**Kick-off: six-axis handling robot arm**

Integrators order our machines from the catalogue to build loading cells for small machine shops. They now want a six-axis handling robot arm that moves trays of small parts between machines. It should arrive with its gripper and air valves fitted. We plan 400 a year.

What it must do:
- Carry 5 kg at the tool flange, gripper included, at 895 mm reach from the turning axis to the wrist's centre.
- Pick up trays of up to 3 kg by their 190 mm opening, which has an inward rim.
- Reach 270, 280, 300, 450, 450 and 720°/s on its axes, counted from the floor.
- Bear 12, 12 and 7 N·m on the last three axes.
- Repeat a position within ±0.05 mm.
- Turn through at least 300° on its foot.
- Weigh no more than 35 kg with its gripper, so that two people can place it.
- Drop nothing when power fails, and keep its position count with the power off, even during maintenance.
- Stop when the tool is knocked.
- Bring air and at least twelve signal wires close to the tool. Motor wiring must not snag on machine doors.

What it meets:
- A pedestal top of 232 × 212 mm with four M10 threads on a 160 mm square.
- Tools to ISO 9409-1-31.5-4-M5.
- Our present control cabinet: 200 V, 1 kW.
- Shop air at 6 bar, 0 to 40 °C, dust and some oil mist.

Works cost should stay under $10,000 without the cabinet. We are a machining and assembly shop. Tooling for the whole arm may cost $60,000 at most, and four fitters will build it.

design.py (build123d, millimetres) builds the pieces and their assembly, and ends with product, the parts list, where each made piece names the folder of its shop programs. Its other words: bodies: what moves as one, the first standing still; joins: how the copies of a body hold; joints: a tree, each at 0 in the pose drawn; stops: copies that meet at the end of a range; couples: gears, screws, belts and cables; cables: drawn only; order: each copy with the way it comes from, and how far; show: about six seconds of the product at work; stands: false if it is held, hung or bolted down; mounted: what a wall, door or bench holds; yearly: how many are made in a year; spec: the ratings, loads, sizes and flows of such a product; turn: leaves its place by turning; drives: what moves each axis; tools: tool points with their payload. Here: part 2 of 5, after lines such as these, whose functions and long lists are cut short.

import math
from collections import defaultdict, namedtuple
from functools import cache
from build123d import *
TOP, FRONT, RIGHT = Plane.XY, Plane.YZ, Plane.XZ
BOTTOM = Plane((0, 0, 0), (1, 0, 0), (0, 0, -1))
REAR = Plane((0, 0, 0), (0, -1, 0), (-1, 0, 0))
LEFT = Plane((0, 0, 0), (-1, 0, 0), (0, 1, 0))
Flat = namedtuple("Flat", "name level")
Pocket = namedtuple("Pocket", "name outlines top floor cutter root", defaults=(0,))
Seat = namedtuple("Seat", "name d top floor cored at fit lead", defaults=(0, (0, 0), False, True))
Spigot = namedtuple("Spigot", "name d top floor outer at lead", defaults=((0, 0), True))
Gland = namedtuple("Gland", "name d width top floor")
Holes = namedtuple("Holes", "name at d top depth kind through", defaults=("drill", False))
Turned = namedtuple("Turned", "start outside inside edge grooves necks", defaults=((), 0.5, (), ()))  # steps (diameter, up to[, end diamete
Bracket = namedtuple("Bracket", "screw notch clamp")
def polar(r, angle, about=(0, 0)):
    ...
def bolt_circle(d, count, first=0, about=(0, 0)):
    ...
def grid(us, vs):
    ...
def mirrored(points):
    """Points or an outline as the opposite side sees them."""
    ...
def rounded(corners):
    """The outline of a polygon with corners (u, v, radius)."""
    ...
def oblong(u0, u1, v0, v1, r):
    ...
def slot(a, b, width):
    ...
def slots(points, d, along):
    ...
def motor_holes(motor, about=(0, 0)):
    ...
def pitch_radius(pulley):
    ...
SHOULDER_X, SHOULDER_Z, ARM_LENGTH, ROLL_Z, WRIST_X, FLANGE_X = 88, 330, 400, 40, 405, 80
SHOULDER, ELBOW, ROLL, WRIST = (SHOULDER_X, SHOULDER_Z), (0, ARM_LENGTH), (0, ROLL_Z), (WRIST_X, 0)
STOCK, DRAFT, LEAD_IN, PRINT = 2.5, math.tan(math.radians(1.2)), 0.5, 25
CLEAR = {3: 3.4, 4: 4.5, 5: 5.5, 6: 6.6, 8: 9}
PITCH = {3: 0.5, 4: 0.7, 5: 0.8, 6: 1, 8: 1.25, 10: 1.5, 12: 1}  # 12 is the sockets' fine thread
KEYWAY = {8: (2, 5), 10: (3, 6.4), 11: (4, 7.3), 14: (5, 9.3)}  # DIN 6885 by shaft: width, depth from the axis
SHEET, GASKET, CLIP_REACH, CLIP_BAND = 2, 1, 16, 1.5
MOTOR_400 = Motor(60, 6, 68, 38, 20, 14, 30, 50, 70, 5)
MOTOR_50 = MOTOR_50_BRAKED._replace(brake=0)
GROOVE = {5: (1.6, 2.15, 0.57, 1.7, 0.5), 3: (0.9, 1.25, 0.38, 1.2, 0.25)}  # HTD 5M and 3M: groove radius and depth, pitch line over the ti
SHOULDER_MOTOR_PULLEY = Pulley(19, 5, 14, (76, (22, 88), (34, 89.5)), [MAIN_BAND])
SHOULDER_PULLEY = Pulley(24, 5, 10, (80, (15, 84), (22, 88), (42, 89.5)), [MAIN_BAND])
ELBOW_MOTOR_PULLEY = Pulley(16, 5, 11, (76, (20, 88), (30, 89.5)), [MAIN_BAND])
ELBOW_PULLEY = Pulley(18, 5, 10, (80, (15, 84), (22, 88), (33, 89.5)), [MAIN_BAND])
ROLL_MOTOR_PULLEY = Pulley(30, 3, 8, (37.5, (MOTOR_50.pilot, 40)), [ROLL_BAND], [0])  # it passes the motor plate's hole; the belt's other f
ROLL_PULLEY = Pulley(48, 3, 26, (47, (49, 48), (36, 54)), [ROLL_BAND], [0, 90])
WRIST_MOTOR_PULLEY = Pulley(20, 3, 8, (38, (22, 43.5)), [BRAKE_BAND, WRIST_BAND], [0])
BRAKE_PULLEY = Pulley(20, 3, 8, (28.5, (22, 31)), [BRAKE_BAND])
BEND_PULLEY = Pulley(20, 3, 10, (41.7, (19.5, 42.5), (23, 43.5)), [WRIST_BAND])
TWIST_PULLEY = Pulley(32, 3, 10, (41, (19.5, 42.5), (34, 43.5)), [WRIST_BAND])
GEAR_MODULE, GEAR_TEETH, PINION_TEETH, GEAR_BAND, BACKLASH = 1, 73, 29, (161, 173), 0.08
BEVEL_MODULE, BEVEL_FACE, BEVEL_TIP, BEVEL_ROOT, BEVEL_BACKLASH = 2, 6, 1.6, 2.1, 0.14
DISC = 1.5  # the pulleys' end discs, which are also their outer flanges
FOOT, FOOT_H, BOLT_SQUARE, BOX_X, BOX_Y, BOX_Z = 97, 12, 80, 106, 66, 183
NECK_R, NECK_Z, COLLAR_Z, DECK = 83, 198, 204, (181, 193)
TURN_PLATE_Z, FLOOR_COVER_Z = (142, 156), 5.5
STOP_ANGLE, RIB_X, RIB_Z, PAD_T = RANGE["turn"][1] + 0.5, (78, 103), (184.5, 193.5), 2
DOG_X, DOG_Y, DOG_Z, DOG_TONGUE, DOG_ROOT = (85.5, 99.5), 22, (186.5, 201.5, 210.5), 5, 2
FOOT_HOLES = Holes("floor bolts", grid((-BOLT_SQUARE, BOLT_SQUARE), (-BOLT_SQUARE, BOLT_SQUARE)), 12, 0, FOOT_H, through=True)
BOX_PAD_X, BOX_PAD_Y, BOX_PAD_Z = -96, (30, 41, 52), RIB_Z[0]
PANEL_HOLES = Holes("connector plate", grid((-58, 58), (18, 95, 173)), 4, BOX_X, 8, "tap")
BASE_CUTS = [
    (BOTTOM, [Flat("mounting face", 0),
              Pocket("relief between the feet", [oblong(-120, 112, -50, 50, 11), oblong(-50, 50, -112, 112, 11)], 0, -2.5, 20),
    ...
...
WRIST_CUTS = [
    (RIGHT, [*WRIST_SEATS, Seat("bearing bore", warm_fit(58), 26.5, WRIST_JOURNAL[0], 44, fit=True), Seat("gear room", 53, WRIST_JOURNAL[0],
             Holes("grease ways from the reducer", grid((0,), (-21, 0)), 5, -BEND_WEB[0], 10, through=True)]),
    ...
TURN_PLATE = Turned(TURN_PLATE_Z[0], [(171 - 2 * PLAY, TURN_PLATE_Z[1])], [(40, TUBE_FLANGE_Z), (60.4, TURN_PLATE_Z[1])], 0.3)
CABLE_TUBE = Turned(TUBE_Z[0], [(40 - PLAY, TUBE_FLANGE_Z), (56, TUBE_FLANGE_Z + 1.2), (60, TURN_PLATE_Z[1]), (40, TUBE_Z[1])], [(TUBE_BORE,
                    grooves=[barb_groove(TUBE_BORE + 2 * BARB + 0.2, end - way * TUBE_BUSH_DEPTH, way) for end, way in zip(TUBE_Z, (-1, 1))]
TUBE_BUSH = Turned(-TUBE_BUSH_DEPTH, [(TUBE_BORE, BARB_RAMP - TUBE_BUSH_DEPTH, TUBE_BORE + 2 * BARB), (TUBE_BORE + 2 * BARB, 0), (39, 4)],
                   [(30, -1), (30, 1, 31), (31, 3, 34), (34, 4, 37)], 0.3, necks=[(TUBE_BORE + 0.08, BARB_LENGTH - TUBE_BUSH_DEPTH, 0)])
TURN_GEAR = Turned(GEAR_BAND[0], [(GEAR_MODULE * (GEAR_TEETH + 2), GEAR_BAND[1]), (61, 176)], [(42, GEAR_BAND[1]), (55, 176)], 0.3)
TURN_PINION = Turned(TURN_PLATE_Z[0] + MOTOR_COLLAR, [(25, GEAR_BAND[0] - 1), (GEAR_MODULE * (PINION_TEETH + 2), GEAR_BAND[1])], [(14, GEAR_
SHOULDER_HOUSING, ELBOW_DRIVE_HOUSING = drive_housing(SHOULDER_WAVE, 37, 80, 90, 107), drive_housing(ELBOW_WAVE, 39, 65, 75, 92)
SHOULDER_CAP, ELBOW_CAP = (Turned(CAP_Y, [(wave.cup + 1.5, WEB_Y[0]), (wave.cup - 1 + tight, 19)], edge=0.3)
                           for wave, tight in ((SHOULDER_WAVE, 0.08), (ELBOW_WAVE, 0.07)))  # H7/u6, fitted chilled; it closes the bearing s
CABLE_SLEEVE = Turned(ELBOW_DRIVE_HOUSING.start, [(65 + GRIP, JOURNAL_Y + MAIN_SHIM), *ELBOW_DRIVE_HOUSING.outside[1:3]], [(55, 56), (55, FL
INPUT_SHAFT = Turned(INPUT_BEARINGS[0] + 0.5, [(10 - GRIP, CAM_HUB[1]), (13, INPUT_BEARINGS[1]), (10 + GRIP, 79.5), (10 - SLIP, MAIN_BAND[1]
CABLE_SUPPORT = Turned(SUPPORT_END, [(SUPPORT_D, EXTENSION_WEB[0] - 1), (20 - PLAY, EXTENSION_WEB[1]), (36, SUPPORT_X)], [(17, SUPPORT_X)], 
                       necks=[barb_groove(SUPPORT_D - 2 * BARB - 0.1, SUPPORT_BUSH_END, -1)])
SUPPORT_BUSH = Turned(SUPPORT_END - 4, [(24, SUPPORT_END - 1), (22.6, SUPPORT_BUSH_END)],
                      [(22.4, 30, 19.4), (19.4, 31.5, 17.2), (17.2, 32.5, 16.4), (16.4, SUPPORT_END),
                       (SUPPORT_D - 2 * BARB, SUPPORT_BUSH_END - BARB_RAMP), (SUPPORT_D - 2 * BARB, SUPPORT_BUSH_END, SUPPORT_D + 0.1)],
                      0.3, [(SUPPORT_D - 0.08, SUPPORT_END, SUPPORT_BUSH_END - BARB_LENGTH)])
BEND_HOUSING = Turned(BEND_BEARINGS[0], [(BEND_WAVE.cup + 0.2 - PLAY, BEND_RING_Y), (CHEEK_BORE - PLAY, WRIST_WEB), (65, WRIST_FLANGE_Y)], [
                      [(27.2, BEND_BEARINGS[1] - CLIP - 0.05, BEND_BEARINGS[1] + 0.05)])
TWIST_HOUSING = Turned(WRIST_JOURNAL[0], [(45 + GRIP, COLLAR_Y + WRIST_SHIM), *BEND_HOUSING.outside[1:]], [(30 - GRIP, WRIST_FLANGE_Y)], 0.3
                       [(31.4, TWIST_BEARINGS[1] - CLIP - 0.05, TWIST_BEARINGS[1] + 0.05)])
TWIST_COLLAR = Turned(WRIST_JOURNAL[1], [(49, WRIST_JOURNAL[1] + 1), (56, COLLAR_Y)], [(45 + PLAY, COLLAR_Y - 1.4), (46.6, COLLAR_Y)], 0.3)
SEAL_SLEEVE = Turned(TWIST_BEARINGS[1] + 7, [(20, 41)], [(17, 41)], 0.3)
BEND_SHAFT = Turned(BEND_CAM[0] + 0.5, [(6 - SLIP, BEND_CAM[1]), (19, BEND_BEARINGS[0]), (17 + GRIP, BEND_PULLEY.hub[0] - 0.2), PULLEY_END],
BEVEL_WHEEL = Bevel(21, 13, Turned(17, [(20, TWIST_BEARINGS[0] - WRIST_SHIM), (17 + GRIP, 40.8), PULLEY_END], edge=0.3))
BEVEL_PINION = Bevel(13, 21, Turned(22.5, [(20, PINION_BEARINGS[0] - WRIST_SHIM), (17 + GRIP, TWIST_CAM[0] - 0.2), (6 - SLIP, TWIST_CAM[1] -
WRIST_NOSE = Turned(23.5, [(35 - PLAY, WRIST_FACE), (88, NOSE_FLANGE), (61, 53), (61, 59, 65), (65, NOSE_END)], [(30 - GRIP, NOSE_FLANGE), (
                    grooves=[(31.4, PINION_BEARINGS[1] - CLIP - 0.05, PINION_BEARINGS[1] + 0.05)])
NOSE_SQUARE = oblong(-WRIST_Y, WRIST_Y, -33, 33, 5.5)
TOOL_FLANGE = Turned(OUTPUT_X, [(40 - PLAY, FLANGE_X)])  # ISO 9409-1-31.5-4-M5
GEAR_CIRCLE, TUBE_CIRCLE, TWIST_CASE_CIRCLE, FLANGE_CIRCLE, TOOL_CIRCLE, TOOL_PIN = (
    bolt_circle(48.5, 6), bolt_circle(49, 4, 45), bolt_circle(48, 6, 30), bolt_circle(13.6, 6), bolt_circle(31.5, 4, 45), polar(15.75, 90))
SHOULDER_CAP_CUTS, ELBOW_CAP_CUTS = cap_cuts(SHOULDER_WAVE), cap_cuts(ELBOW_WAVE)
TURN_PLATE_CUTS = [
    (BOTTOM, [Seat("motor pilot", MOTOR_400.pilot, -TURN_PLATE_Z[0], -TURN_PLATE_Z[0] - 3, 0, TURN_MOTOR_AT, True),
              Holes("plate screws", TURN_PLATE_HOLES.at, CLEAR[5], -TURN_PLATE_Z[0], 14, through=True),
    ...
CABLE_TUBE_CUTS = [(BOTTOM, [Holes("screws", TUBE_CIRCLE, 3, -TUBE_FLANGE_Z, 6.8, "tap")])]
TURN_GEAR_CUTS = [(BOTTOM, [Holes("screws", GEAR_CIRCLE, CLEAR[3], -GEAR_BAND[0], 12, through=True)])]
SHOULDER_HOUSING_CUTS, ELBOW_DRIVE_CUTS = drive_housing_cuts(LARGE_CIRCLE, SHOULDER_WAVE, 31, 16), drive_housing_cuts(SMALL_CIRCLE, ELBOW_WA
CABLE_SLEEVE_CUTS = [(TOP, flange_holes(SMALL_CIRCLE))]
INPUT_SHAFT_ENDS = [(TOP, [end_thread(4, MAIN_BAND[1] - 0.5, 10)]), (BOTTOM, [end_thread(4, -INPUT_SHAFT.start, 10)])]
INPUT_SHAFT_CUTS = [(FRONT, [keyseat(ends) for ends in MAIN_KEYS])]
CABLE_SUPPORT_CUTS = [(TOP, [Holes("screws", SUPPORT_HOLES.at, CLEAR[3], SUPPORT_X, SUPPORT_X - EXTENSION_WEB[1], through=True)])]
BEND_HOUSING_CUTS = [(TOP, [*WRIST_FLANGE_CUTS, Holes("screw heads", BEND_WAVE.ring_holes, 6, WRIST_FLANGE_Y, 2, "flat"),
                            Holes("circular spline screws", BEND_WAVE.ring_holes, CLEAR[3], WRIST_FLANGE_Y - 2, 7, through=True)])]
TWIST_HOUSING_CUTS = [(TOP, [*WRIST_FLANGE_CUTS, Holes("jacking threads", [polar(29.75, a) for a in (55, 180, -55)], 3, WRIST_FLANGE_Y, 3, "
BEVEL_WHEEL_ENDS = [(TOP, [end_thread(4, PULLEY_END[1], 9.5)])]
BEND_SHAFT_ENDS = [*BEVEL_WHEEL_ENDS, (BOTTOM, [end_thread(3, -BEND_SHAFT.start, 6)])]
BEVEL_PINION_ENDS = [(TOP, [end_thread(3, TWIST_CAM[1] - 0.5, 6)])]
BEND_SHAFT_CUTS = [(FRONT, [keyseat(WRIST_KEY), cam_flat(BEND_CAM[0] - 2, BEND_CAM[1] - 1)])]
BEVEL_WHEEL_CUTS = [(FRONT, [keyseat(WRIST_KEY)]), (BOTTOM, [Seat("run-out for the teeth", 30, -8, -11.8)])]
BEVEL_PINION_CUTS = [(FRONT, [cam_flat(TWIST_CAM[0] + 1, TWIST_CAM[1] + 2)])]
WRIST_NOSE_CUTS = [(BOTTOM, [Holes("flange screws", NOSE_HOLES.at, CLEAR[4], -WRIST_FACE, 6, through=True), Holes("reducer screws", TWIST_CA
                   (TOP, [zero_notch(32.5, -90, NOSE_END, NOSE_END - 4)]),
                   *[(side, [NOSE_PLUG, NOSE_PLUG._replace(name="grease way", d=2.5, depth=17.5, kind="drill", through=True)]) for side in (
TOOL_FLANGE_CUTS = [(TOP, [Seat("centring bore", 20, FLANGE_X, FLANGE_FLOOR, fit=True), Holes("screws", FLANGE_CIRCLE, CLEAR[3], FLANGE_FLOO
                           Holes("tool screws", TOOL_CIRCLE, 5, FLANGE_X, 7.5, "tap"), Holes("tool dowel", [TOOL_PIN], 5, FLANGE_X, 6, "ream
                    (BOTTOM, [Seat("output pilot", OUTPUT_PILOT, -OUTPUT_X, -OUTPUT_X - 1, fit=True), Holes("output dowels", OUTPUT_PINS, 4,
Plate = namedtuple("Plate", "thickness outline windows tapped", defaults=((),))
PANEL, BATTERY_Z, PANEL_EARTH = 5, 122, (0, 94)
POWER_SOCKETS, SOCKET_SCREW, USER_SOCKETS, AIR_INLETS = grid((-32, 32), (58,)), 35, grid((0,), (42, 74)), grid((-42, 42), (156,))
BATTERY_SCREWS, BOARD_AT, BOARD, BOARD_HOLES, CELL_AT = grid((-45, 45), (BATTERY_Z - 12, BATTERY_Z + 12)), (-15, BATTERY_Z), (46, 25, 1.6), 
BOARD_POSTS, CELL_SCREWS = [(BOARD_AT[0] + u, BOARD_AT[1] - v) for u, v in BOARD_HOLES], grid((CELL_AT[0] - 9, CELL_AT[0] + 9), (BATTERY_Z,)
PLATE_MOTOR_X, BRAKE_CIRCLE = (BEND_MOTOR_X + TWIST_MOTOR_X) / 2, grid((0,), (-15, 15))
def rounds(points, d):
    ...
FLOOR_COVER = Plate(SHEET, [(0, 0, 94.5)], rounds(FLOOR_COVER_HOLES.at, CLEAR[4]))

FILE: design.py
FLOOR_GASKET = FLOOR_COVER._replace(thickness=GASKET, windows=FLOOR_COVER.windows + rounds([(0, 0)], 171))  # both gaskets stand as cut; their screws squeeze them a fifth
CONNECTOR_PLATE = Plate(PANEL, oblong(-63.5, 63.5, 10, 179, 5), rounds(PANEL_HOLES.at, CLEAR[4]) + [oblong(u - 10, u + 10, v - 27, v + 27, 2) for u, v in POWER_SOCKETS]
                        + [oblong(-40, 40, BATTERY_Z - 14.5, BATTERY_Z + 14.5, 2)],
                        [(3, [(u, v + k * SOCKET_SCREW) for u, v in POWER_SOCKETS for k in (-1, 1)]), (4, BATTERY_SCREWS), (5, [PANEL_EARTH]), (12, USER_SOCKETS + AIR_INLETS)])
PANEL_GASKET = Plate(GASKET, CONNECTOR_PLATE.outline, rounds(PANEL_HOLES.at, CLEAR[4]) + [oblong(-52, 52, 19, 167, 6)])
BATTERY_PLATE = Plate(SHEET, oblong(-51, 51, BATTERY_Z - 19, BATTERY_Z + 19, 4), rounds(BATTERY_SCREWS, CLEAR[4]) + rounds(BOARD_POSTS, 4.2) + rounds(CELL_SCREWS, CLEAR[3]))
HEAD_COVER = Plate(SHEET, HATCH, rounds(HATCH_HOLES.at, CLEAR[4]))
MAIN_MOTOR_PLATE = Plate(MAIN_PLATE, rounded([(s * u, s * v, r) for s in (1, -1) for u, v, r in ((31, -30, 4), (31, -17, 2), (41.5, -17, 5), (41.5, 17, 5), (31, 17, 2), (31, 30, 4))]),
                         rounds([(0, 0)], MOTOR_400.pilot + 0.3) + slots(grid((-MOTOR_EAR, MOTOR_EAR), (-9, 9)), CLEAR[4], (0, TAKE_UP)), [(5, motor_holes(MOTOR_400))])
ROLL_MOTOR_PLATE = Plate(SMALL_PLATE, [(-31.3, -24.3, 4.5), (1.3, -24.3, 4.5), (1.3, 8.5, 4.5), (-14, 26, -10), (-30.2, 41.2, 5.5)],
                         rounds([ROLL_MOTOR_AT], MOTOR_50.pilot + 0.3) + rounds(SLIDING_POSTS, CLEAR[4]) + slots([FIXED_POST], CLEAR[4], (0, TAKE_UP)), [(4, ROLL_MOTOR_HOLES[:2])])
WRIST_MOTOR_PLATE = Plate(SMALL_PLATE, rounded([(214, 0.3, 3), (330, 0.3, 2), (330, 13, 5), (316, 13, 1.5), (316, 40.8, 4), (274, 40.8, 3), (262, 40, 3), (214, 40, 3)]),
                          rounds([(PLATE_MOTOR_X, WRIST_MOTOR_Z)], MOTOR_50.pilot + 0.3) + rounds([(PLATE_MOTOR_X - BRAKE_SPAN, WRIST_MOTOR_Z)], 14) + slots(WRIST_PLATE_SCREWS, CLEAR[4], (1.5, 0))
                          + slots([(PLATE_MOTOR_X - BRAKE_SPAN + u, WRIST_MOTOR_Z + v) for u, v in BRAKE_CIRCLE], 3.6, (1, 0)),
                          [(4, motor_holes(MOTOR_50, (PLATE_MOTOR_X, WRIST_MOTOR_Z)))])
STOP_PAD = Plate(PAD_T, oblong(DOG_X[0] + 0.5, DOG_X[1] - 0.5, DOG_Z[0] + 0.5, RIB_Z[1] + 2, 1), [])
STOP_DOG, STOP_DOG_CUTS = oblong(*DOG_X, -DOG_Y, DOG_Y, 6), [(BOTTOM, [
    Pocket("tongue", [oblong(DOG_X[0] - 9, DOG_X[1] + 9, *sorted((s * DOG_TONGUE, s * (DOG_Y + 3))), 8.2) for s in (1, -1)], -DOG_Z[0], -DOG_Z[1], 16, DOG_ROOT),
    Holes("screws", STOP_HOLES.at, CLEAR[6], -DOG_Z[1], DOG_Z[2] - DOG_Z[1], through=True)])]
# Angles that anchor the harness: the place of their two screws, the notch round the harness, and the clamp's height
BASE_ANCHOR, FOREARM_ANCHOR, ANCHOR_T, ANCHOR_Y = Bracket(TUBE_CIRCLE[0][0], 20, 52), Bracket(SUPPORT_HOLES.at[0][0], 9.5, 72), 3, 23

# ---- The user's equipment: base plate, valve island on the elbow, gripper on the flange
BASE_PLATE = Plate(20, oblong(-116, 116, -106, 106, 6), [], [(10, FOOT_HOLES.at)])
VALVE_Z, VALVE_X, VALVE_Y, VALVE_TOP, VALVE_SCREWS, SWITCH_SCREWS, BRACKET_SCREWS = 106, (-52, 61), 48, 192, grid((-42, 52), (-20, 20)), grid((-6, 19), (112,)), grid((-60,), (-12, 12))
VALVE_PLATE = Plate(VALVE_Z - BOSS_Z, oblong(-67, 62, -54, 54, 5), rounds(BOSS_HOLES.at, CLEAR[8]), [(4, VALVE_SCREWS + BRACKET_SCREWS)])
BRACKET_X, BRACKET_Y, BRACKET_BEND, BRACKET_T, BRACKET_R, BRACKET_LEG, BRACKET_UNIONS, UNION_HOLE = (-53, -70), 22, 38, 4, 4, 56, grid((44,), (-11, 11)), 12.2
ADAPTER_X, SENSOR_X, GRIPPER_X, GRIPPER_Y, GRIPPER_Z, JAW_Z, JAW_TRAVEL = 89, (137, 148), (161, 212), 24, 31, (44, 56), (-12, 6)
SENSOR_CIRCLE, STEM_CIRCLE, GRIPPER_SCREWS, JAW_RODS, FINGER_SCREWS = bolt_circle(54, 4), bolt_circle(20, 3, 90), grid((-18, 18), (-21, 21)), [(174, 7), (199, -7)], [(170, 0), (182, 0)]
ADAPTER_PIN_HOLE = 5.05  # the dowel is tight in the flange and slips into the adapter
TOOL_ADAPTER = Turned(NOSE_END + 0.6, [(65, ADAPTER_X)], [(40, FLANGE_X), (16, ADAPTER_X)])
GRIPPER_PLATE = Turned(SENSOR_X[1] - 2, [(66, GRIPPER_X[0])])
TOOL_ADAPTER_CUTS = [(TOP, [Holes("screw heads", TOOL_CIRCLE, 9.5, ADAPTER_X, 5.2, "flat"), Holes("screws", TOOL_CIRCLE, CLEAR[5], ADAPTER_X - 5.2, 3.8, through=True),
                            Holes("dowel", [TOOL_PIN], ADAPTER_PIN_HOLE, ADAPTER_X, ADAPTER_X - FLANGE_X, "ream", True), Holes("sensor screws", SENSOR_CIRCLE, 4, ADAPTER_X, 9.2, "tap")])]
GRIPPER_PLATE_CUTS = [(TOP, [Holes("screw heads", STEM_CIRCLE, 8, GRIPPER_X[0], 5, "flat"), Holes("screws", STEM_CIRCLE, CLEAR[4], GRIPPER_X[0] - 5, 8, through=True),
                             Holes("gripper screws", GRIPPER_SCREWS, 5, GRIPPER_X[0], 10.5, "tap")]),
                      (BOTTOM, [Seat("sensor pilot", 32, 2 - SENSOR_X[1], -SENSOR_X[1], fit=True)])]
FINGER_W, FINGER = 20, rounded([(160, JAW_Z[1], 0.5), (211, JAW_Z[1], 0.5), (211, 99, 1), (200, 99, 1), (195, 74, 4.5), (160, 74, 2)])
FINGER_CUTS = [(TOP, [Pocket("grip face, over a lip that goes under the tray's rim", [oblong(196, 208, -16, 16, 4.2)], 99, 96, 8),
                      Holes("screw heads", FINGER_SCREWS, 9.5, 74, 6, "flat"), Holes("screws", FINGER_SCREWS, CLEAR[5], 68, 12, through=True)])]


# ---- Sketch and feature helpers
def tangents(circles, inset=0):
    """For each circle of an outline: where the outline reaches it, its middle, where it leaves, its radius and the angle turned."""
    circles = [(u, v, r - inset if r else 0) for u, v, r in circles]
    ways = [math.degrees(math.atan2(b[1] - a[1], b[0] - a[0]) - math.asin((b[2] - a[2]) / math.dist(a[:2], b[:2]))) - 90 for a, b in zip(circles, circles[1:] + circles[:1])]
    arcs = []
    for (u, v, r), come, go in zip(circles, ways[-1:] + ways, ways):
        turn = (go - come) % 360 if r >= 0 else -((come - go) % 360)
        arcs.append((*(polar(r, come + turn * k, (u, v)) for k in (0, 0.5, 1)), r, turn))
    return arcs


def sketch(circles, plane=TOP, level=0, inset=0):
    """The face inside an outline."""
    if len(circles) == 1:
        edges = [Edge.make_circle(circles[0][2] - inset, Plane(circles[0][:2]))]
    else:
        arcs, edges = tangents(circles, inset), []
        for (start, middle, end, r, _), following in zip(arcs, arcs[1:] + arcs[:1]):
            edges += ([Edge.make_three_point_arc(start, middle, end)] if r else []) + [Edge.make_line(end, following[0])]
    return Face(Wire(edges)).moved(plane.offset(level).location)


def sharp(points):
    return [(u, v, 0) for u, v in points]


def prism(circles, plane, low, high, mode=Mode.ADD, inset=0):
    return extrude(sketch(circles, plane, low, inset), high - low, dir=plane.z_dir, mode=mode)


def tapered(circles, plane, levels, mode=Mode.ADD):
    """A drafted body through an outline at several (level, inset)."""
    return loft([sketch(circles, plane, level, inset) for level, inset in levels], ruled=True, mode=mode)

def spun(corners, plane=TOP, at=(0, 0), mode=Mode.ADD):
    """A body of revolution about the plane's normal, from corners (radius, level[, fillet])."""
    centre = plane.from_local_coords(at)
    half = Plane(centre, plane.x_dir, -plane.y_dir)
    if sum(a[0] * b[1] - a[1] * b[0] for a, b in zip(corners, corners[1:] + corners[:1])) < 0:
        corners = corners[::-1]
    return revolve(sketch(rounded([(*c, 0)[:3] for c in corners]), half), Axis(centre, plane.z_dir), mode=mode)


def parted(u0, u1, v0, v1, r0=0, r1=0, lean=DRAFT):
    """A rectangle whose sides lean away from a parting line at v = 0."""
    return rounded([(u0 - lean * v0, v0, r0), (u1 + lean * v0, v0, r0), (u1, 0, 0), (u1 - lean * v1, v1, r1), (u0 + lean * v1, v1, r1), (u0, 0, 0)])


def swapped(circles):
    return [(v, u, r) for u, v, r in reversed(circles)]


def edges_at(part, plane, level):
    """The edges that lie at one level of a side."""
    return [e for e in part.edges() if all(abs(plane.to_local_coords(e @ t).Z - level) < 1e-4 for t in (0, 0.3, 0.7))]


def drilled_depth(holes):
    """How far the drill's full diameter goes: a tap and a reamer need room under them."""
    if holes.through:
        return holes.depth + 0.5
    return holes.depth + (2 * PITCH[holes.d] if holes.kind == "tap" else 1 if holes.kind == "ream" else 0)


def drill_size(holes):
    return round(holes.d - (PITCH[holes.d] if holes.kind == "tap" else 0.2 if holes.kind == "ream" else 0), 2)


def hole_section(holes):
    r, core, end = holes.d / 2, drill_size(holes) / 2, holes.top - drilled_depth(holes)
    if holes.through or holes.kind == "flat":
        return [(0, holes.top), (0, end), (r, end), (r, holes.top)]
    step = [(core, holes.top - holes.depth), (r, holes.top - holes.depth)] if core < r else []
    return [(0, holes.top), (0, end - core * math.tan(math.radians(20))), (core, end), *step, (r, holes.top)]


def removed_by(feature, side):
    """The bodies that one machined feature takes away."""
    f = feature
    if isinstance(f, Flat):
        return [prism([(0, 0, 600)], side, f.level, f.level + 20, Mode.PRIVATE)]
    if isinstance(f, Pocket):
        rooms = [prism(outline, side, f.floor, f.top, Mode.PRIVATE) for outline in f.outlines]
        return [room.fillet(f.root, edges_at(room, side, f.floor)) for room in rooms] if f.root else rooms
    if isinstance(f, Holes):
        return [spun(hole_section(f), side, at, Mode.PRIVATE) for at in f.at]
    r = f.d / 2
    if isinstance(f, Gland):
        return [spun([(r, f.floor), (r + f.width, f.floor), (r + f.width, f.top), (r, f.top)], side, mode=Mode.PRIVATE)]
    if isinstance(f, Spigot):
        tip = [(r - LEAD_IN, f.top), (r, f.top - LEAD_IN)] if f.lead else [(r, f.top)]
        return [spun([(r, f.floor), (f.outer / 2, f.floor), (f.outer / 2, f.top), *tip], side, f.at, Mode.PRIVATE)]
    mouth = [(r, f.top - LEAD_IN), (r + LEAD_IN, f.top)] if f.fit and f.lead else [(r, f.top)]
    return [spun([(0, f.top), (0, f.floor), (r, f.floor), *mouth], side, f.at, Mode.PRIVATE)]


def machine(cuts):
    """Takes the machined features off the part that is being built, side by side."""
    for side, features in cuts:
        add([body for feature in features for body in removed_by(feature, side)], mode=Mode.SUBTRACT)


# ---- Castings: a skin with its machining stock, a core with its prints, then the machining
def rib_outline():
    """The stop rib is a wedge, so that a pad meets it with its whole face."""
    lean = math.radians(180 - STOP_ANGLE)
    half = lambda x: x * math.tan(lean) - (DOG_TONGUE + PAD_T) / math.cos(lean)
    return rounded([(-x, half(x), 3) for x in RIB_X] + [(-x, -half(x), 3) for x in reversed(RIB_X)])


@cache
def base_skin():
    with BuildPart() as skin:
        spun([(0, 0), (96.2, 0), (96, FOOT_H - 1), (93.5, FOOT_H + 4, 6), (90.5, 160, 40), (NECK_R + 0.5, 176, 20), (NECK_R - 0.2, COLLAR_Z + STOCK), (0, COLLAR_Z + STOCK)])
        box = tapered(oblong(-BOX_X - 6, -30, -BOX_Y - 2, BOX_Y + 2, 6), TOP, [(-STOCK, 0), (BOX_Z, 3.8)], Mode.PRIVATE)
        add(box.fillet(2.5, edges_at(box, TOP, BOX_Z)))
        fillet([edge for edge in skin.edges(Select.NEW) if edge.center().Z > 1], 6)  # the box blends into the drum
        foot = tapered(oblong(-FOOT, FOOT, -FOOT, FOOT, 17), TOP, [(-STOCK, 0), (FOOT_H, 0.4)], Mode.PRIVATE)
        add(foot.fillet(2, edges_at(foot, TOP, FOOT_H)))
        tapered(oblong(-BOX_X - 2, -RIB_X[0], -19, 19, 3), TOP, [(BOX_Z - 2, 0), (RIB_Z[0], 0.4)])  # the stop rib's plinth
        tapered(rib_outline(), TOP, [(RIB_Z[0] - 1, 0), (RIB_Z[1], 0.25)])
        for side in (-1, 1):
            tapered(slot((BOX_PAD_X, side * BOX_PAD_Y[0]), (BOX_PAD_X, side * BOX_PAD_Y[-1]), 13), TOP, [(BOX_Z - 1, 0), (BOX_PAD_Z, 0.5)])
        tapered(oblong(FOOT - 8, FOOT + 2, -69, -37, 2), TOP, [(-STOCK, 0), (FOOT_H - 0.5, 0.4)])  # reference pad
    return skin.part


@cache
def base_prints():
    with BuildPart() as prints:
        spun([(0, -PRINT), (82, -PRINT), (83, -STOCK), (30, 100), (30, COLLAR_Z), (29, COLLAR_Z + PRINT), (0, COLLAR_Z + PRINT)])
        tapered(oblong(-BOX_X - 35, -90, -58, 58, 6), TOP, [(-STOCK, 0), (170, 3.6)])
    return prints.part


@cache
def base_core():
    with BuildPart() as core:
        prism(oblong(-101, -40, -59.5, 59.5, 6), TOP, 20, 177)
        spun([(0, 130), (78, 130), (90, 137), (90, 190), (0, 190)], mode=Mode.SUBTRACT)
        for u, v in PANEL_HOLES.at:
            prism(slot((u, v), (1.2 * u, v), 12), REAR, 93, BOX_X, Mode.SUBTRACT)
        prism(oblong(-105, -75, -BOX_Y, BOX_Y, 3), TOP, 173, BOX_Z, Mode.SUBTRACT)  # under the stop rib and the bracket threads
        prism(oblong(-52, 52, 23, 167, 6), REAR, 95, BOX_X + 12)
        spun([(0, -10), (82, -10), (82, 17), (88.5, 24, 4), (86, 136, 4), (81.5, 142), (81.5, TURN_PLATE_Z[1] - 2), (71.5, TURN_PLATE_Z[1] - 2), (71.5, DECK[0] - 2, 3),
              (30, DECK[0] - 2), (30, 198), (69, 198), (69, COLLAR_Z + STOCK), (0, COLLAR_Z + STOCK)])
        add(base_prints() - base_skin())
    return core.part


def make_base():
    with BuildPart() as base:
        add(base_skin())
        add(base_core(), mode=Mode.SUBTRACT)
        machine(BASE_CUTS)
    return base.part


def head_neck(wall):
    """The neck from the ring up to the shoulder's barrel, or the room in it."""
    with BuildPart() as neck:
        loft([sketch(rounded([(x0 + wall + 1.2, wall - NECK_Y, r0 - wall), (x1 - wall - 1.2, wall - NECK_Y, r1 - wall), (x1 - wall, 0, 0), (x1 - wall - 1.2, NECK_Y - wall, r1 - wall),
                              (x0 + wall + 1.2, NECK_Y - wall, r0 - wall), (x0 + wall, 0, 0)]), TOP, z) for z, x0, x1, r0, r1 in HEAD_NECK])
        for plane, ridge in ((SLOPE, -10 if wall else STOCK + 0.4), (TOP, 311 - wall)):
            roof = Plane(plane.origin, plane.y_dir, plane.x_dir)
            prism(sharp([(-80, ridge - 1.7), (0, ridge), (80, ridge - 1.7), (80, ridge + 90), (-80, ridge + 90)]), roof, -150, 200, Mode.SUBTRACT)
    return neck.part


@cache
def head_skin():
    low, face = RING_Z[0] - STOCK - 1, BARREL_Y + STOCK
    with BuildPart() as skin:
        spun([(0, low - 2), (RING_R, low - 2), (RING_R, RING_Z[1], 6), (49, CONE_Z), (0, CONE_Z)])
        add(head_neck(0))
        fillet(skin.edges(Select.NEW), 8)  # the neck blends into the cone
        collar = spun([(70, low - 2), (STOP_LUG_R, low - 2), (STOP_LUG_R, STOP_LUG_Z[0], 4), (RING_R - 1, STOP_LUG_Z[1], 4), (70, STOP_LUG_Z[1] + 6)], mode=Mode.PRIVATE)
        add(collar & prism(oblong(0, 110, -STOP_LUG_Y, STOP_LUG_Y, 0), TOP, low - 3, CONE_Z, Mode.PRIVATE))  # the stop dog's lug
        tapered(oblong(-97, -70, low - 2, 218, 3), RIGHT, [(-10, 0.7), (0, 0), (10, 0.7)])  # the zero pin's lug
        prism(sharp([(-90, low + 1.9), (-90, low - 9), (90, low - 9), (90, low + 1.9), (0, low)]), FRONT, -110, 110, Mode.SUBTRACT)
        spun([(0, -face), (BARREL_R - 0.8, -face), (BARREL_R + 0.5, 0), (BARREL_R - 0.8, face), (0, face)], RIGHT, SHOULDER)
        tapered(rounded([(42, 245, 3), (53, 258, 3), (33, 274, 3), (21, 259, 3)]), RIGHT, [(-40, 0), (-67, 1)])  # seat of the shoulder's optional stop
        tapered(slot((27, 269), (13, 254), 6), RIGHT, [(-40, 0), (-64, 0.8)])  # its rib
        tapered(oblong(-4, 16, 287, 297, 2.5), RIGHT, [(2 - NECK_Y, 0), (-NECK_Y - 1.5, 0.8)])  # pad for the foundry's mark
    return skin.part


@cache
def head_prints():
    with BuildPart() as prints:
        spun([(0, RING_Z[0] - PRINT - 3), (68, RING_Z[0] - PRINT), (68, RING_Z[0] + 5), (0, RING_Z[0] + 5)])
        spun([(0, -BARREL_Y - PRINT), (48, -BARREL_Y - PRINT), (49, -BARREL_Y), (39, BARREL_Y), (38, BARREL_Y + PRINT), (0, BARREL_Y + PRINT)], RIGHT, SHOULDER)
        tapered(oblong(11, 77, -5, PRINT, 3), Plane(SLOPE.origin, SLOPE.x_dir, -SLOPE.y_dir), [(-40, 1), (0, 0), (40, 1)])
    return prints.part


@cache
def head_core():
    near, far = 2 - WEB_Y[0], WEB_Y[1] + SPLINE_PILOT
    with BuildPart() as core:
        add(head_neck(5))
        prism([(0, 0, 150)], TOP, 200, 253, Mode.SUBTRACT)
        spun([(0, -70), (58, -70), (58, near), (30, near), (30, 36.5), (55, 36.5), (55, 70), (0, 70)], RIGHT, SHOULDER, Mode.SUBTRACT)
        spun([(0, near), (54, near, 3), (54, 36.5, 3), (38.5, 36.5), (38.5, 70), (0, 70)], RIGHT, SHOULDER)
        spun([(0, 0), (SHOULDER_WEB_CORE / 2, 0), (SHOULDER_WEB_CORE / 2, far), (54, far, 3), (54, 33.5, 3), (48.5, 33.5), (48.5, 70), (0, 70)], LEFT, *mirrored([SHOULDER]))
        prism(HATCH_WINDOW, SLOPE, -13, 10)
        for at in HEAD_VENT.at + HEAD_EARTH.at:
            prism([(*at, 6)], SLOPE, -26, HEAD_VENT.top + 1.5, Mode.SUBTRACT)
        spun([(0, 190), (67.5, 190), (67.5, HEAD_SEAT - 2), (58, HEAD_SEAT - 2), (56, 247, 3), (39, 247, 3), (37, HEAD_SEAT - 2), (HUB_CORE / 2, HEAD_SEAT - 2), (HUB_CORE / 2, 256), (0, 256)])
        add(head_prints() - head_skin())
    return core.part


def make_turning_head():
    with BuildPart() as head:
        add(head_skin())
        add(head_core(), mode=Mode.SUBTRACT)
        machine(HEAD_CUTS)
    return head.part


@cache
def arm_skin():
    with BuildPart() as fork:
        prism(swapped(parted(-FORK_Y, FORK_Y, -100, 100, lean=-DRAFT)), TOP, -80, 480)
        prism(rounded(ARM_BOX), RIGHT, -80, 80, Mode.SUBTRACT)
    with BuildPart() as lugs:
        for outlines, y0, y1 in ((ELBOW_LUGS, -LUG_Y[1], -LUG_Y[0]), (SHOULDER_LUGS, *LUG_Y)):
            band = prism(swapped(parted(y0, y1, -90, 90)), TOP, -80, 480, Mode.PRIVATE)
            add([prism(outline, RIGHT, -RIM_Y, RIM_Y, Mode.PRIVATE) & band for outline in outlines])
    with BuildPart() as skin:
        prism(ARM_OUTLINE, RIGHT, -100, 100)
        prism(swapped(parted(-RIM_Y - 3.2, RIM_Y + 3.2, -90, 90)), TOP, -80, 480, Mode.INTERSECT)
        add(fork.part, mode=Mode.SUBTRACT)
        add(lugs.part)
        for s in (1, -1):  # haunches from the motor box to the upper fork
            tapered(rounded([(s * 68, 180, 3), (s * 68, 244, 1.2), (s * 49, 180, 3)][::s]), FRONT, [(-41, 1), (0, 0), (27, 0.7)])
    return skin.part


@cache
def arm_prints():
    with BuildPart() as prints:
        for side in (-1, 1):
            prism(ARM_OUTLINE, RIGHT, *sorted((side * RIM_Y, side * 130)), inset=ARM_WALL)
        prism(swapped(parted(-RIM_Y - PRINT, RIM_Y + PRINT, -90, 90)), TOP, -80, 480, Mode.INTERSECT)
    return prints.part


@cache
def arm_core():
    ledge, floor, pad = CHEEK_Y - 12, CHEEK_Y - 1, CHEEK_Y + 2
    with BuildPart() as box:
        prism(rounded([(-38, 67, 4), (26, 67, 4), (38.5, 85, 4), (38, 181, 4), (26, 194.3, 4), (-41, 194.3, 4), (-49.5, 185, 4), (-49.5, 85, 4)]), RIGHT, -ledge, floor + 1)
        prism(oblong(MOTOR_X - 29, MOTOR_X + 29, 69, 192, 6), RIGHT, -pad - 1, -58)
    with BuildPart() as core:
        for side in (-1, 1):
            span = lambda a, b: sorted((side * a, side * b))
            prism(ARM_OUTLINE, RIGHT, *span(floor, RIM_Y + 10), inset=ARM_WALL)
            for at, pilot in (((0, 0), 75 if side > 0 else 90), (ELBOW, 75)):
                prism([(*at, pilot / 2 + 11)], RIGHT, *span(floor - 1, pad), Mode.SUBTRACT)
                prism([(*at, pilot / 2 - STOCK)], RIGHT, *span(FORK_Y - 1, pad + 1))
        prism(oblong(-60, 60, 60, 201, 5), RIGHT, -pad, 1 - floor, Mode.SUBTRACT)
        prism(swapped(parted(-FORK_Y, FORK_Y, -100, 100, lean=-DRAFT)), TOP, -80, 480, Mode.SUBTRACT)
        add([box.part, arm_prints()])
        for holes in CLAMP_HOLES:
            for at in holes.at:
                tapered([(*at, 5.5)], RIGHT, [(floor - 1, 0), (holes.top + 2, 0.6)], Mode.SUBTRACT)
        for boss in notches(ARM_SCREWS, 11):  # the cover screws' bosses end in each cheek, so the motor box keeps even walls
            prism(boss, RIGHT, ledge, RIM_Y + 2, Mode.SUBTRACT)
            prism(boss, RIGHT, -RIM_Y - 2, -ledge, Mode.SUBTRACT)
    return core.part


def make_lower_arm():
    with BuildPart() as arm:
        add(arm_skin())
        add(arm_core(), mode=Mode.SUBTRACT)
        machine(ARM_CUTS)
    return arm.part


def cover_print(outline, side, rim):
    return tapered(outline, side, [(rim - 17, 3.5), (rim - 2, 3)], Mode.PRIVATE)


def cover_piece(skin, core, cuts):
    with BuildPart() as cover:
        add(skin)
        add(core, mode=Mode.SUBTRACT)
        machine(cuts)
    return cover.part


def arm_cover_skin(outline):
    with BuildPart() as skin:
        tapered(outline, TOP, [(RIM_Y - 2, 0), (COVER_EAVES, 0.5), (COVER_Y, 20)])
        fillet(edges_at(skin, TOP, COVER_Y), 12)
        fillet(edges_at(skin, TOP, COVER_EAVES), 5)
    return skin.part


def arm_cover_core(outline, screws):
    with BuildPart() as core:
        tapered(outline, TOP, [(RIM_Y - 3, 3.9), (COVER_EAVES - 2.3, 4.3), (COVER_Y - COVER_WALL, 21.6)])
        for boss in notches(screws, 20):
            tapered(boss, TOP, [(RIM_Y - 4, 0.7), (COVER_Y, 0)], Mode.SUBTRACT)
        add(cover_print(outline, TOP, RIM_Y))
    return core.part


def make_right_arm_cover():
    return cover_piece(arm_cover_skin(ARM_OUTLINE), arm_cover_core(ARM_OUTLINE, ARM_SCREWS), RIGHT_COVER_CUTS)


def make_left_arm_cover():
    return cover_piece(arm_cover_skin(LEFT_ARM_OUTLINE), arm_cover_core(LEFT_ARM_OUTLINE, LEFT_ARM_SCREWS), LEFT_COVER_CUTS)


@cache
def elbow_skin():
    face = BARREL_Y + 3
    with BuildPart() as skin:
        loft([sketch(parted(-ELBOW_Y, ELBOW_Y, z0, z1, 8, 12), FRONT, x) for x, z0, z1 in ELBOW_BODY], ruled=True)
        prism(parted(ELBOW_X[0] - 3.6, ELBOW_X[1] + 3.8, -70, 110), RIGHT, -70, 70, Mode.INTERSECT)
        barrel = prism([(0, 0, ELBOW_R)], RIGHT, -70, 70, Mode.PRIVATE)
        add(barrel & prism(parted(-face, face, -60, 60), FRONT, -60, 60, Mode.PRIVATE))
        pad = prism(rounded([(-23, 40, 0), (23, 40, 0), (21, 75, 6), (-21, 75, 6)]), RIGHT, 50, 70, Mode.PRIVATE)  # round the spare threads
        add(pad & prism(parted(-ELBOW_Y - 2, ELBOW_Y + 2, -80, 80), FRONT, -60, 60, Mode.PRIVATE))
        for at in BOSS_HOLES.at:
            tapered([(*at, 9.5)], TOP, [(ELBOW_TOP - 9, 0), (BOSS_Z + 2, 0.6)])
    return skin.part


ELBOW_FRONT_WAY, ELBOW_REAR_WAY = parted(-37.5, 37.5, -30.5, 72, 5, 33), parted(-38, 38, -46, 72, 12, 14)


@cache
def elbow_prints():
    with BuildPart() as prints:
        prism(ELBOW_FRONT_WAY, FRONT, 35, 90)
        prism(ELBOW_REAR_WAY, FRONT, -95, -42)
        prism(parted(ELBOW_X[0] - PRINT, ELBOW_X[1] + PRINT, -70, 110), RIGHT, -70, 70, Mode.INTERSECT)
        ends = prism(parted(-BARREL_Y - PRINT, BARREL_Y + PRINT, -60, 60), FRONT, -60, 60, Mode.PRIVATE)
        add([prism([(0, 0, 38.5)], side, 42, 95, Mode.PRIVATE) & ends for side in (LEFT, RIGHT)])
    return prints.part


@cache
def elbow_core():
    near, far = WEB_Y[0] - 2, WEB_Y[1] + SPLINE_PILOT
    with BuildPart() as core:
        prism(rounded([(-44, -52, 4), (9, -52, 4), (38, -39, 4), (38, 92, 4), (-37, 92, 4), (-44, 87, 4)]), RIGHT, -50.5, 50.5)
        fillet(edges_at(core, RIGHT, 50.5) + edges_at(core, LEFT, 50.5), 3.5)
        for side in (LEFT, RIGHT):
            prism([(0, 0, 51), (0, -30, 60)], side, 36.5, 60, Mode.SUBTRACT)
        for u, v in BOSS_HOLES.at:
            prism(slot((u, v), (u, 1.3 * v), 17), TOP, 82, 95, Mode.SUBTRACT)
        add(elbow_prints())
        spun([(0, near), (33, near), (42, 20, 3), (42, 28), (45, 32), (45, 40), (0, 40)], LEFT, mode=Mode.SUBTRACT)
        spun([(0, 0), (ELBOW_WEB_CORE / 2, 0), (ELBOW_WEB_CORE / 2, far), (38, far, 1), (38, 44), (0, 44)], LEFT)
        prism([(0, 0, 38.5)], RIGHT, 30, 44)
    return core.part


def make_elbow_housing():
    with BuildPart() as housing:
        add(elbow_skin())
        add(elbow_core(), mode=Mode.SUBTRACT)
        machine(ELBOW_CUTS)
    return housing.part


REAR_COVER_RIM = oblong(-53, 53, -56, 88, 11)


def rear_cover_skin():
    with BuildPart() as skin:
        tapered(REAR_COVER_RIM, REAR, [(-ELBOW_X[0] - 2, -0.1), (-ELBOW_X[0], 0)])
        loft([sketch(REAR_COVER_RIM, REAR, -ELBOW_X[0])] + [sketch(oblong(-y, y, z0, z1, r), REAR, x) for x, y, z0, z1, r in REAR_COVER])
    return skin.part


def rear_cover_core():
    with BuildPart() as core:
        loft([sketch(oblong(-y, y, z0, z1, r), REAR, x) for x, y, z0, z1, r in REAR_COVER_ROOM])
        for boss in notches(REAR_SCREWS, 18):
            tapered(boss, REAR, [(50, 1.2), (104, -0.4)], Mode.SUBTRACT)
        add(cover_print(REAR_COVER_RIM, REAR, -ELBOW_X[0]))
    return core.part


REAR_COVER_CUTS = [(FRONT, [Flat("rim", ELBOW_X[0])]),
                   (REAR, [Pocket("screw seats", notches(REAR_SCREWS, 9.5), 99, REAR_SEAT, 8), Holes("screws", [p[:2] for p in REAR_SCREWS], CLEAR[4], REAR_SEAT, 6, through=True)])]


def make_elbow_cover():
    return cover_piece(rear_cover_skin(), rear_cover_core(), REAR_COVER_CUTS)


def make_roll_housing():
    with BuildPart() as housing:
        prism(ROLL_OUTLINE, FRONT, ELBOW_X[1] - 1.5, ROLL_NOSE)
        machine(ROLL_HOUSING_CUTS)
    return housing.part


@cache
def extension_skin():
    with BuildPart() as flange:
        prism(parted(-FOREARM_Y - 0.5, FOREARM_Y + 0.5, -FOREARM_H, FOREARM_H, 4, 4), FRONT, 160, 185)
        prism(rounded([(-7.5, 40, 0), (7.5, 40, 0), (7, 58, 2), (-7, 58, 2)]), FRONT, 160, 185)  # rib across the joint
        prism(parted(JOINT_X[0] - 2.8, 190, -70, 70), RIGHT, -70, 70, Mode.INTERSECT)
    with BuildPart() as skin:
        spun([(0, 60), (SKIRT_R, 60), (SKIRT_R, SKIRT_X[1], 2), (TUBE_R, SKIRT_X[1] + 3, 2), (TUBE_R, 148, 30), (FOREARM_H - 1, 159, 12), (FOREARM_H - 1, JOINT_X[0]), (0, JOINT_X[0])], FRONT)
        add(flange.part)
        prism(parted(SKIRT_X[0] - 3, JOINT_X[1] + 3, -70, 70), RIGHT, -70, 70, Mode.INTERSECT)
    return skin.part


@cache
def extension_core():
    back, front = SKIRT_X[0] - 35, JOINT_X[1] + 45
    with BuildPart() as core:
        spun([(0, back - 2), (46, back), (46, EXTENSION_WEB[0] - 2, 4), (0, EXTENSION_WEB[0] - 2)], FRONT)
        spun([(0, EXTENSION_WEB[1] + 1.6), (47, EXTENSION_WEB[1] + 1.6, 4), (47, 142, 6), (44, 152, 6), (44, front), (0, front + 2)], FRONT)
    return core.part


def make_extension():
    with BuildPart() as extension:
        add(extension_skin())
        add(extension_core(), mode=Mode.SUBTRACT)
        machine(EXTENSION_CUTS)
    return extension.part


def forearm_outline(back, corner=0):
    return [(back + corner, corner - FOREARM_H, corner), *FOREARM_SIDE, (back + corner, FOREARM_H - corner, corner)]


@cache
def throat():
    with BuildPart() as gap:
        prism(rounded(THROAT), RIGHT, -40, 40)
        prism(parted(-WRIST_GAP, WRIST_GAP, -70, 70, lean=-DRAFT), FRONT, 300, 470, Mode.INTERSECT)
    return gap.part


@cache
def forearm_skin():
    with BuildPart() as skin:
        prism(forearm_outline(160), RIGHT, -60, 60)
        tapered(oblong(160, 185, -7.5, 7.5, 2), TOP, [(FOREARM_H - 2, 0), (58, 0.5)])  # rib across the joint
        tapered(oblong(210, 276, -34, 10, 5), TOP, [(FOREARM_H - 2, 0), (USER_PAD + 2, 0.6)])
        prism(parted(-FOREARM_Y - 2.8, FOREARM_Y + 2.8, -70, 70), FRONT, 150, 460, Mode.INTERSECT)
        prism(parted(JOINT_X[1] - 6, 470, -70, 70), RIGHT, -70, 70, Mode.INTERSECT)
        add(throat(), mode=Mode.SUBTRACT)
    return skin.part


@cache
def forearm_prints():
    with BuildPart() as prints:
        for side in (RIGHT, CHEEK):
            prism(forearm_outline(199, 9), side, FOREARM_Y, 90, inset=4.2)
        prism(parted(-FOREARM_Y - PRINT, FOREARM_Y + PRINT, -70, 70), FRONT, 150, 460, Mode.INTERSECT)
        spun([(0, 143), (41, 145), (41, 205), (0, 205)], FRONT)
    return prints.part


@cache
def forearm_core():
    with BuildPart() as core:
        prism(forearm_outline(199, 9), RIGHT, -FOREARM_Y - 5, FOREARM_Y + 5, inset=4.2)
        prism(rounded([(460, -60, 0), (460, 60, 0), (317.5, 60, 0), (318, 25, 6), (341, 2, 0), (341, -2, 0), (318, -25, 6), (317.5, -60, 0)]), RIGHT, -WRIST_WEB - 1.7, WRIST_WEB + 1.7, Mode.SUBTRACT)
        prism([(*WRIST, 23.5)], RIGHT, -45, 45)
        add(throat(), mode=Mode.SUBTRACT)
        add(forearm_prints())
        for side in (RIGHT, CHEEK):
            for ledge in (oblong(206, 228, -48, -5, 4), oblong(318, 345, -14, -1, 3)):
                prism(ledge, side, PLATE_Y - 8, PLATE_Y + 2, Mode.SUBTRACT)
            for boss in notches(CHEEK_SCREWS, 9):
                prism(boss, side, FOREARM_Y - 13, FOREARM_Y + 1.6, Mode.SUBTRACT)
    return core.part


def make_forearm():
    with BuildPart() as forearm:
        add(forearm_skin())
        add(forearm_core(), mode=Mode.SUBTRACT)
        machine(FOREARM_CUTS)
    return forearm.part


FOREARM_COVER_OUTLINE, FOREARM_COVER_CUTS = forearm_outline(CHEEK_COVER_X, 7), cover_cuts(CHEEK_SCREWS, FOREARM_Y, CHEEK_SEAT, CHEEK_COVER_Y, 4, 9, [WRIST])


def forearm_cover_skin():
    with BuildPart() as skin:
        tapered(FOREARM_COVER_OUTLINE, TOP, [(FOREARM_Y - 2, 0), (CHEEK_COVER_Y, 0.4)])
        fillet(edges_at(skin, TOP, CHEEK_COVER_Y), 5.5)
    return skin.part


def forearm_cover_core():
    roof = CHEEK_COVER_Y - COVER_WALL
    with BuildPart() as core:
        tapered(forearm_outline(CHEEK_COVER_X, 13), TOP, [(FOREARM_Y - 3, 4), (roof, 4.4)])
        fillet(edges_at(core, TOP, roof), 2)
        for boss in notches(CHEEK_SCREWS, 16):
            tapered(boss, TOP, [(FOREARM_Y - 4, 0.4), (CHEEK_COVER_Y, 0)], Mode.SUBTRACT)
        add(cover_print(FOREARM_COVER_OUTLINE, TOP, FOREARM_Y))
    return core.part

def make_forearm_cover():
    return cover_piece(forearm_cover_skin(), forearm_cover_core(), FOREARM_COVER_CUTS)


@cache
def wrist_skin():
    side = WRIST_Y + 2
    with BuildPart() as skin:
        tapered([(0, 0, WRIST_R + 0.7), (WRIST_FACE, -31, 3), (WRIST_FACE, 31, 3)], RIGHT, [(-side, 0.6), (-WRIST_PARTING, 0), (side, 0.9)])
        for x in (INLET_X, VENT_X):
            tapered(oblong(x - 8, x + 8, 25, WRIST_PLUGS.top + 2.2, 2), RIGHT, [(-17, 0.2), (-WRIST_PARTING, 0), (17, 0.7)])
        tapered([(0, 0, 24.5)], RIGHT, [(2 - BEND_WEB[0], 1.5), (side + 1, 0)], Mode.SUBTRACT)
        tapered([(0, 0, 28)], LEFT, [(BEND_WEB[1] + 3, 0.7), (side + 1, 0)], Mode.SUBTRACT)
    return skin.part


def make_wrist_body():
    with BuildPart() as wrist:
        add(wrist_skin())
        machine(WRIST_CUTS)
    return wrist.part


# ---- Turned pieces
def contour(start, steps, edge, way):
    """Corners (radius, z) of a turned outside (way 1) or bore (way -1), with a chamfer on each outer edge."""
    points, z = [], start
    for k, (d, to, *end) in enumerate(steps):
        r0, r1 = d / 2, (end or [d])[0] / 2
        rise = way * (r0 - steps[k - 1][::2][-1] / 2) if k else 9
        fall = way * (r1 - steps[k + 1][0] / 2) if k + 1 < len(steps) else 9
        if rise > edge:
            points += [(r0 - way * edge, z), (r0, z + edge)]
        elif rise > 0:
            points += [(r0, z + edge)]
        elif rise < 0:
            points += [(r0, z)]
        if end or fall <= 0:
            points += [(r1, to)]
        else:
            points += [(r1, to - edge)] + [(r1 - way * edge, to)] * (fall > edge)
        z = to
    return points


def contours(turned):
    """The outside and the bore of a turned piece."""
    return contour(turned.start, turned.outside, turned.edge, 1), contour(turned.start, turned.inside, turned.edge, -1)


def ring(bore, d, z0, z1, mode=Mode.ADD, at=(0, 0)):
    return spun([(bore / 2, z0), (d / 2, z0), (d / 2, z1), (bore / 2, z1)], TOP, at, mode)


def turn(outside, inside):
    spun(outside + (inside[::-1] or [(0, outside[-1][1]), (0, outside[0][1])]))


def pierce(points, d, z0, z1, side=TOP):
    add([prism([(*at, d / 2)], side, z0, z1, Mode.PRIVATE) for at in points], mode=Mode.SUBTRACT)


def block(u0, u1, v0, v1, z0, z1, r=0, mode=Mode.ADD, side=TOP):
    return prism(oblong(u0, u1, v0, v1, r), side, z0, z1, mode)


def keyway(bore, z0, z1):
    width, depth = KEYWAY[bore]
    block(0, depth, -width / 2, width / 2, z0, z1, mode=Mode.SUBTRACT)


def turned_piece(turned, cuts=()):
    with BuildPart() as piece:
        turn(*contours(turned))
        for d, z0, z1 in turned.grooves:
            ring(0, d, z0, z1, Mode.SUBTRACT)
        for d, z0, z1 in turned.necks:
            ring(d, d + 2, z0, z1, Mode.SUBTRACT)
        machine(cuts)
    return piece.part


def make_turn_motor_plate():
    return turned_piece(TURN_PLATE, TURN_PLATE_CUTS)


def make_cable_tube():
    return turned_piece(CABLE_TUBE, CABLE_TUBE_CUTS)


def make_shoulder_drive_housing():
    return turned_piece(SHOULDER_HOUSING, SHOULDER_HOUSING_CUTS)


def make_elbow_drive_housing():
    return turned_piece(ELBOW_DRIVE_HOUSING, ELBOW_DRIVE_CUTS)


def make_cable_sleeve():
    return turned_piece(CABLE_SLEEVE, CABLE_SLEEVE_CUTS)


def make_input_shaft():
    return turned_piece(INPUT_SHAFT, INPUT_SHAFT_ENDS + INPUT_SHAFT_CUTS)


def make_cable_support():
    return turned_piece(CABLE_SUPPORT, CABLE_SUPPORT_CUTS)


def make_bend_housing():
    return turned_piece(BEND_HOUSING, BEND_HOUSING_CUTS)


def make_twist_housing():
    return turned_piece(TWIST_HOUSING, TWIST_HOUSING_CUTS)


def make_shoulder_bearing_cap():
    return turned_piece(SHOULDER_CAP, SHOULDER_CAP_CUTS)


def make_elbow_bearing_cap():
    return turned_piece(ELBOW_CAP, ELBOW_CAP_CUTS)


def make_tube_bush():
    return turned_piece(TUBE_BUSH)


def make_support_bush():
    return turned_piece(SUPPORT_BUSH)


def make_twist_collar():
    return turned_piece(TWIST_COLLAR)


def make_seal_sleeve():
    return turned_piece(SEAL_SLEEVE)


def make_bend_shaft():
    return turned_piece(BEND_SHAFT, BEND_SHAFT_ENDS + BEND_SHAFT_CUTS)


def make_tool_flange():
    return turned_piece(TOOL_FLANGE, TOOL_FLANGE_CUTS)


def make_tool_adapter():
    return turned_piece(TOOL_ADAPTER, TOOL_ADAPTER_CUTS)


def make_gripper_plate():
    return turned_piece(GRIPPER_PLATE, GRIPPER_PLATE_CUTS)


def make_wrist_nose():
    with BuildPart() as nose:
        add(turned_piece(WRIST_NOSE, WRIST_NOSE_CUTS))
        corners = sketch([(0, 0, 50)], TOP, WRIST_FACE - 1) - sketch(NOSE_SQUARE, TOP, WRIST_FACE - 1)
        extrude(corners, NOSE_FLANGE - WRIST_FACE + 2, dir=TOP.z_dir, mode=Mode.SUBTRACT)
    return nose.part


def make_finger():
    with BuildPart() as finger:
        prism(FINGER, RIGHT, -FINGER_W / 2, FINGER_W / 2)
        machine(FINGER_CUTS)
    return finger.part


def make_stop_dog():
    with BuildPart() as dog:
        prism(STOP_DOG, TOP, DOG_Z[0], DOG_Z[2])
        machine(STOP_DOG_CUTS)
    return dog.part


# ---- Gears and pulleys
def flank(module, teeth, root, tip, backlash, count=7):
    """One side of an involute tooth space at 20 degrees: (radius, angle from the middle of the space)."""
    pitch = module * teeth / 2
    base = pitch * math.cos(math.radians(20))
    roll = lambda r: math.tan(math.acos(base / r)) - math.acos(base / r)
    low = max(base, pitch - root)
    radii = [low + (pitch + tip - low) * k / (count - 1) for k in range(count)]
    points = [(r, math.degrees(math.pi / 2 / teeth + backlash / 2 / pitch + roll(r) - roll(pitch))) for r in radii]
    return [(pitch - root, points[0][1])] * (low > pitch - root) + points


def spur_gear(turned, teeth, first):
    side = flank(GEAR_MODULE, teeth, 1.25 * GEAR_MODULE, 1.2 * GEAR_MODULE, BACKLASH)
    with BuildPart() as gear:
        turn(*contours(turned))
        with BuildSketch(mode=Mode.PRIVATE) as space:
            with BuildLine():
                left, right = (ThreePointArc(*(polar(r, s * a) for r, a in (side[0], side[-4], side[-1]))) for s in (1, -1))
                Line(left @ 0, right @ 0)
                Line(left @ 1, right @ 1)
            make_face()
        with BuildSketch(TOP.offset(GEAR_BAND[0] - 2)), PolarLocations(0, teeth, first):
            add(space.sketch)
        extrude(amount=GEAR_BAND[1] - GEAR_BAND[0] + 3, mode=Mode.SUBTRACT)
    return gear.part


def make_turn_gear():
    with BuildPart() as gear:
        add(spur_gear(TURN_GEAR, GEAR_TEETH, 0))
        machine(TURN_GEAR_CUTS)
    return gear.part


def make_turn_pinion():
    with BuildPart() as pinion:
        add(spur_gear(TURN_PINION, PINION_TEETH, 0))
        keyway(MOTOR_400.shaft, TURN_PINION.start, GEAR_BAND[1])
    return pinion.part


def on_heel(bevel, height):
    """(radius, z) on a bevel gear's back cone, so far over the pitch line. The pitch cone's apex is the origin."""
    cone = math.atan2(bevel.teeth, bevel.mate)
    return BEVEL_MODULE * bevel.teeth / 2 + height * math.cos(cone), BEVEL_MODULE * bevel.mate / 2 - height * math.sin(cone)


def bevel_outside(bevel):
    toe = 1 - BEVEL_FACE / math.hypot(*on_heel(bevel, 0))
    tip, pitch = on_heel(bevel, BEVEL_TIP), on_heel(bevel, 0)
    back = on_heel(bevel, BEVEL_TIP * (bevel.shaft.start - pitch[1]) / (tip[1] - pitch[1]))
    return [(toe * tip[0], toe * tip[1]), tip, back, (bevel.shaft.outside[0][0] / 2, bevel.shaft.start), *contours(bevel.shaft)[0][2:]]


def bevel_flank(bevel):
    """One side of a straight bevel gear's tooth space at the heel, from root to tip; it runs straight to the apex."""
    virtual = bevel.teeth * math.hypot(bevel.teeth, bevel.mate) / bevel.mate
    points = [polar(r, a) for r, a in flank(BEVEL_MODULE, virtual, BEVEL_ROOT, BEVEL_TIP + 0.4, BEVEL_BACKLASH, 5)]
    return [Vector(r, y, z) for (r, z), y in ((on_heel(bevel, x - BEVEL_MODULE * virtual / 2), y) for x, y in points)]


def bevel_gear(bevel, cuts):
    side = bevel_flank(bevel)
    outline = side + [Vector(p.X, -p.Y, p.Z) for p in reversed(side)]
    with BuildPart() as gear:
        turn(bevel_outside(bevel), [])
        space = Solid.make_loft([Wire.make_polygon([p * k for p in outline]) for k in (0.6, 1.1)], ruled=True)
        with PolarLocations(0, bevel.teeth):
            add(space, mode=Mode.SUBTRACT)
        machine(cuts)
    return gear.part


def make_bevel_wheel():
    return bevel_gear(BEVEL_WHEEL, BEVEL_WHEEL_ENDS + BEVEL_WHEEL_CUTS)


def make_bevel_pinion():
    return bevel_gear(BEVEL_PINION, BEVEL_PINION_ENDS + BEVEL_PINION_CUTS)


def tip_radius(pulley):
    return round(pitch_radius(pulley) - GROOVE[pulley.pitch][2], 2)


def pulley_blank(pulley):
    steps = sorted([*pulley.hub[1:], *((2 * tip_radius(pulley), z1) for _, z1 in pulley.bands)], key=lambda step: step[1])
    return Turned(min(pulley.hub[0], pulley.bands[0][0]), steps, [(pulley.bore, steps[-1][1])], 0.3)


def set_screw_hole(pulley):
    """A set screw bears on the key, or on a flat of the shaft."""
    d, end = pulley.hub[-1] if len(pulley.bands) > 1 else (2 * tip_radius(pulley), pulley.bands[0][1] - 0.75)
    return Holes("set screw", [(0, end - 2.75)], 3, d / 2, (d - pulley.bore) / 2, "tap", True)


def groove_outline(pulley):
    """One groove: a round root, flared flanks and rounded tips, closed in the air outside the pulley."""
    root, depth, _, _, corner = GROOVE[pulley.pitch]
    tip, aside = tip_radius(pulley), root + corner + 0.05
    centre = (math.sqrt((tip - corner) ** 2 - aside ** 2), aside)
    side = [(*polar(0.6, 80, polar(corner + root, -10, centre)), root), (*centre, -corner)]
    return [(tip - depth + root, 0, root), *((u, -v, r) for u, v, r in reversed(side)), *side]


def pulley_piece(pulley):
    blank = pulley_blank(pulley)
    with BuildPart() as piece:
        turn(*contours(blank))
        for band in pulley.bands:
            groove = prism(groove_outline(pulley), TOP, *band, Mode.PRIVATE)
            with PolarLocations(0, pulley.teeth):
                add(groove, mode=Mode.SUBTRACT)
        if pulley.bore in KEYWAY:
            keyway(pulley.bore, blank.start, blank.outside[-1][1])
        machine([(FRONT.rotated((0, 0, angle)), [set_screw_hole(pulley)]) for angle in pulley.set_screws])
    return piece.part


def make_shoulder_motor_pulley():
    return pulley_piece(SHOULDER_MOTOR_PULLEY)


def make_shoulder_pulley():
    return pulley_piece(SHOULDER_PULLEY)


def make_elbow_motor_pulley():
    return pulley_piece(ELBOW_MOTOR_PULLEY)


def make_elbow_pulley():
    return pulley_piece(ELBOW_PULLEY)


def make_roll_motor_pulley():
    return pulley_piece(ROLL_MOTOR_PULLEY)


def make_roll_pulley():
    return pulley_piece(ROLL_PULLEY)


def make_wrist_motor_pulley():
    return pulley_piece(WRIST_MOTOR_PULLEY)


def make_brake_pulley():
    return pulley_piece(BRAKE_PULLEY)


def make_bend_pulley():
    return pulley_piece(BEND_PULLEY)


def make_twist_pulley():
    return pulley_piece(TWIST_PULLEY)


# ---- Plates
LARGE_DISC, SMALL_DISC = (Plate(DISC, [(0, 0, d / 2)], rounds([(0, 0)], 4.2)) for d in (34, 23))


def plate_piece(plate):
    with BuildPart() as piece:
        prism(plate.outline, TOP, 0, plate.thickness)
        add([prism(window, TOP, 0, plate.thickness, Mode.PRIVATE) for window in plate.windows], mode=Mode.SUBTRACT)
        for d, points in plate.tapped:
            pierce(points, d, 0, plate.thickness)
    return piece.part


def make_floor_cover():
    return plate_piece(FLOOR_COVER)


def make_floor_gasket():
    return plate_piece(FLOOR_GASKET)


def make_connector_plate():
    return plate_piece(CONNECTOR_PLATE)


def make_panel_gasket():
    return plate_piece(PANEL_GASKET)


def make_battery_plate():
    return plate_piece(BATTERY_PLATE)


def make_head_cover():
    return plate_piece(HEAD_COVER)


def make_main_motor_plate():
    return plate_piece(MAIN_MOTOR_PLATE)


def make_roll_motor_plate():
    return plate_piece(ROLL_MOTOR_PLATE)


def make_wrist_motor_plate():
    return plate_piece(WRIST_MOTOR_PLATE)
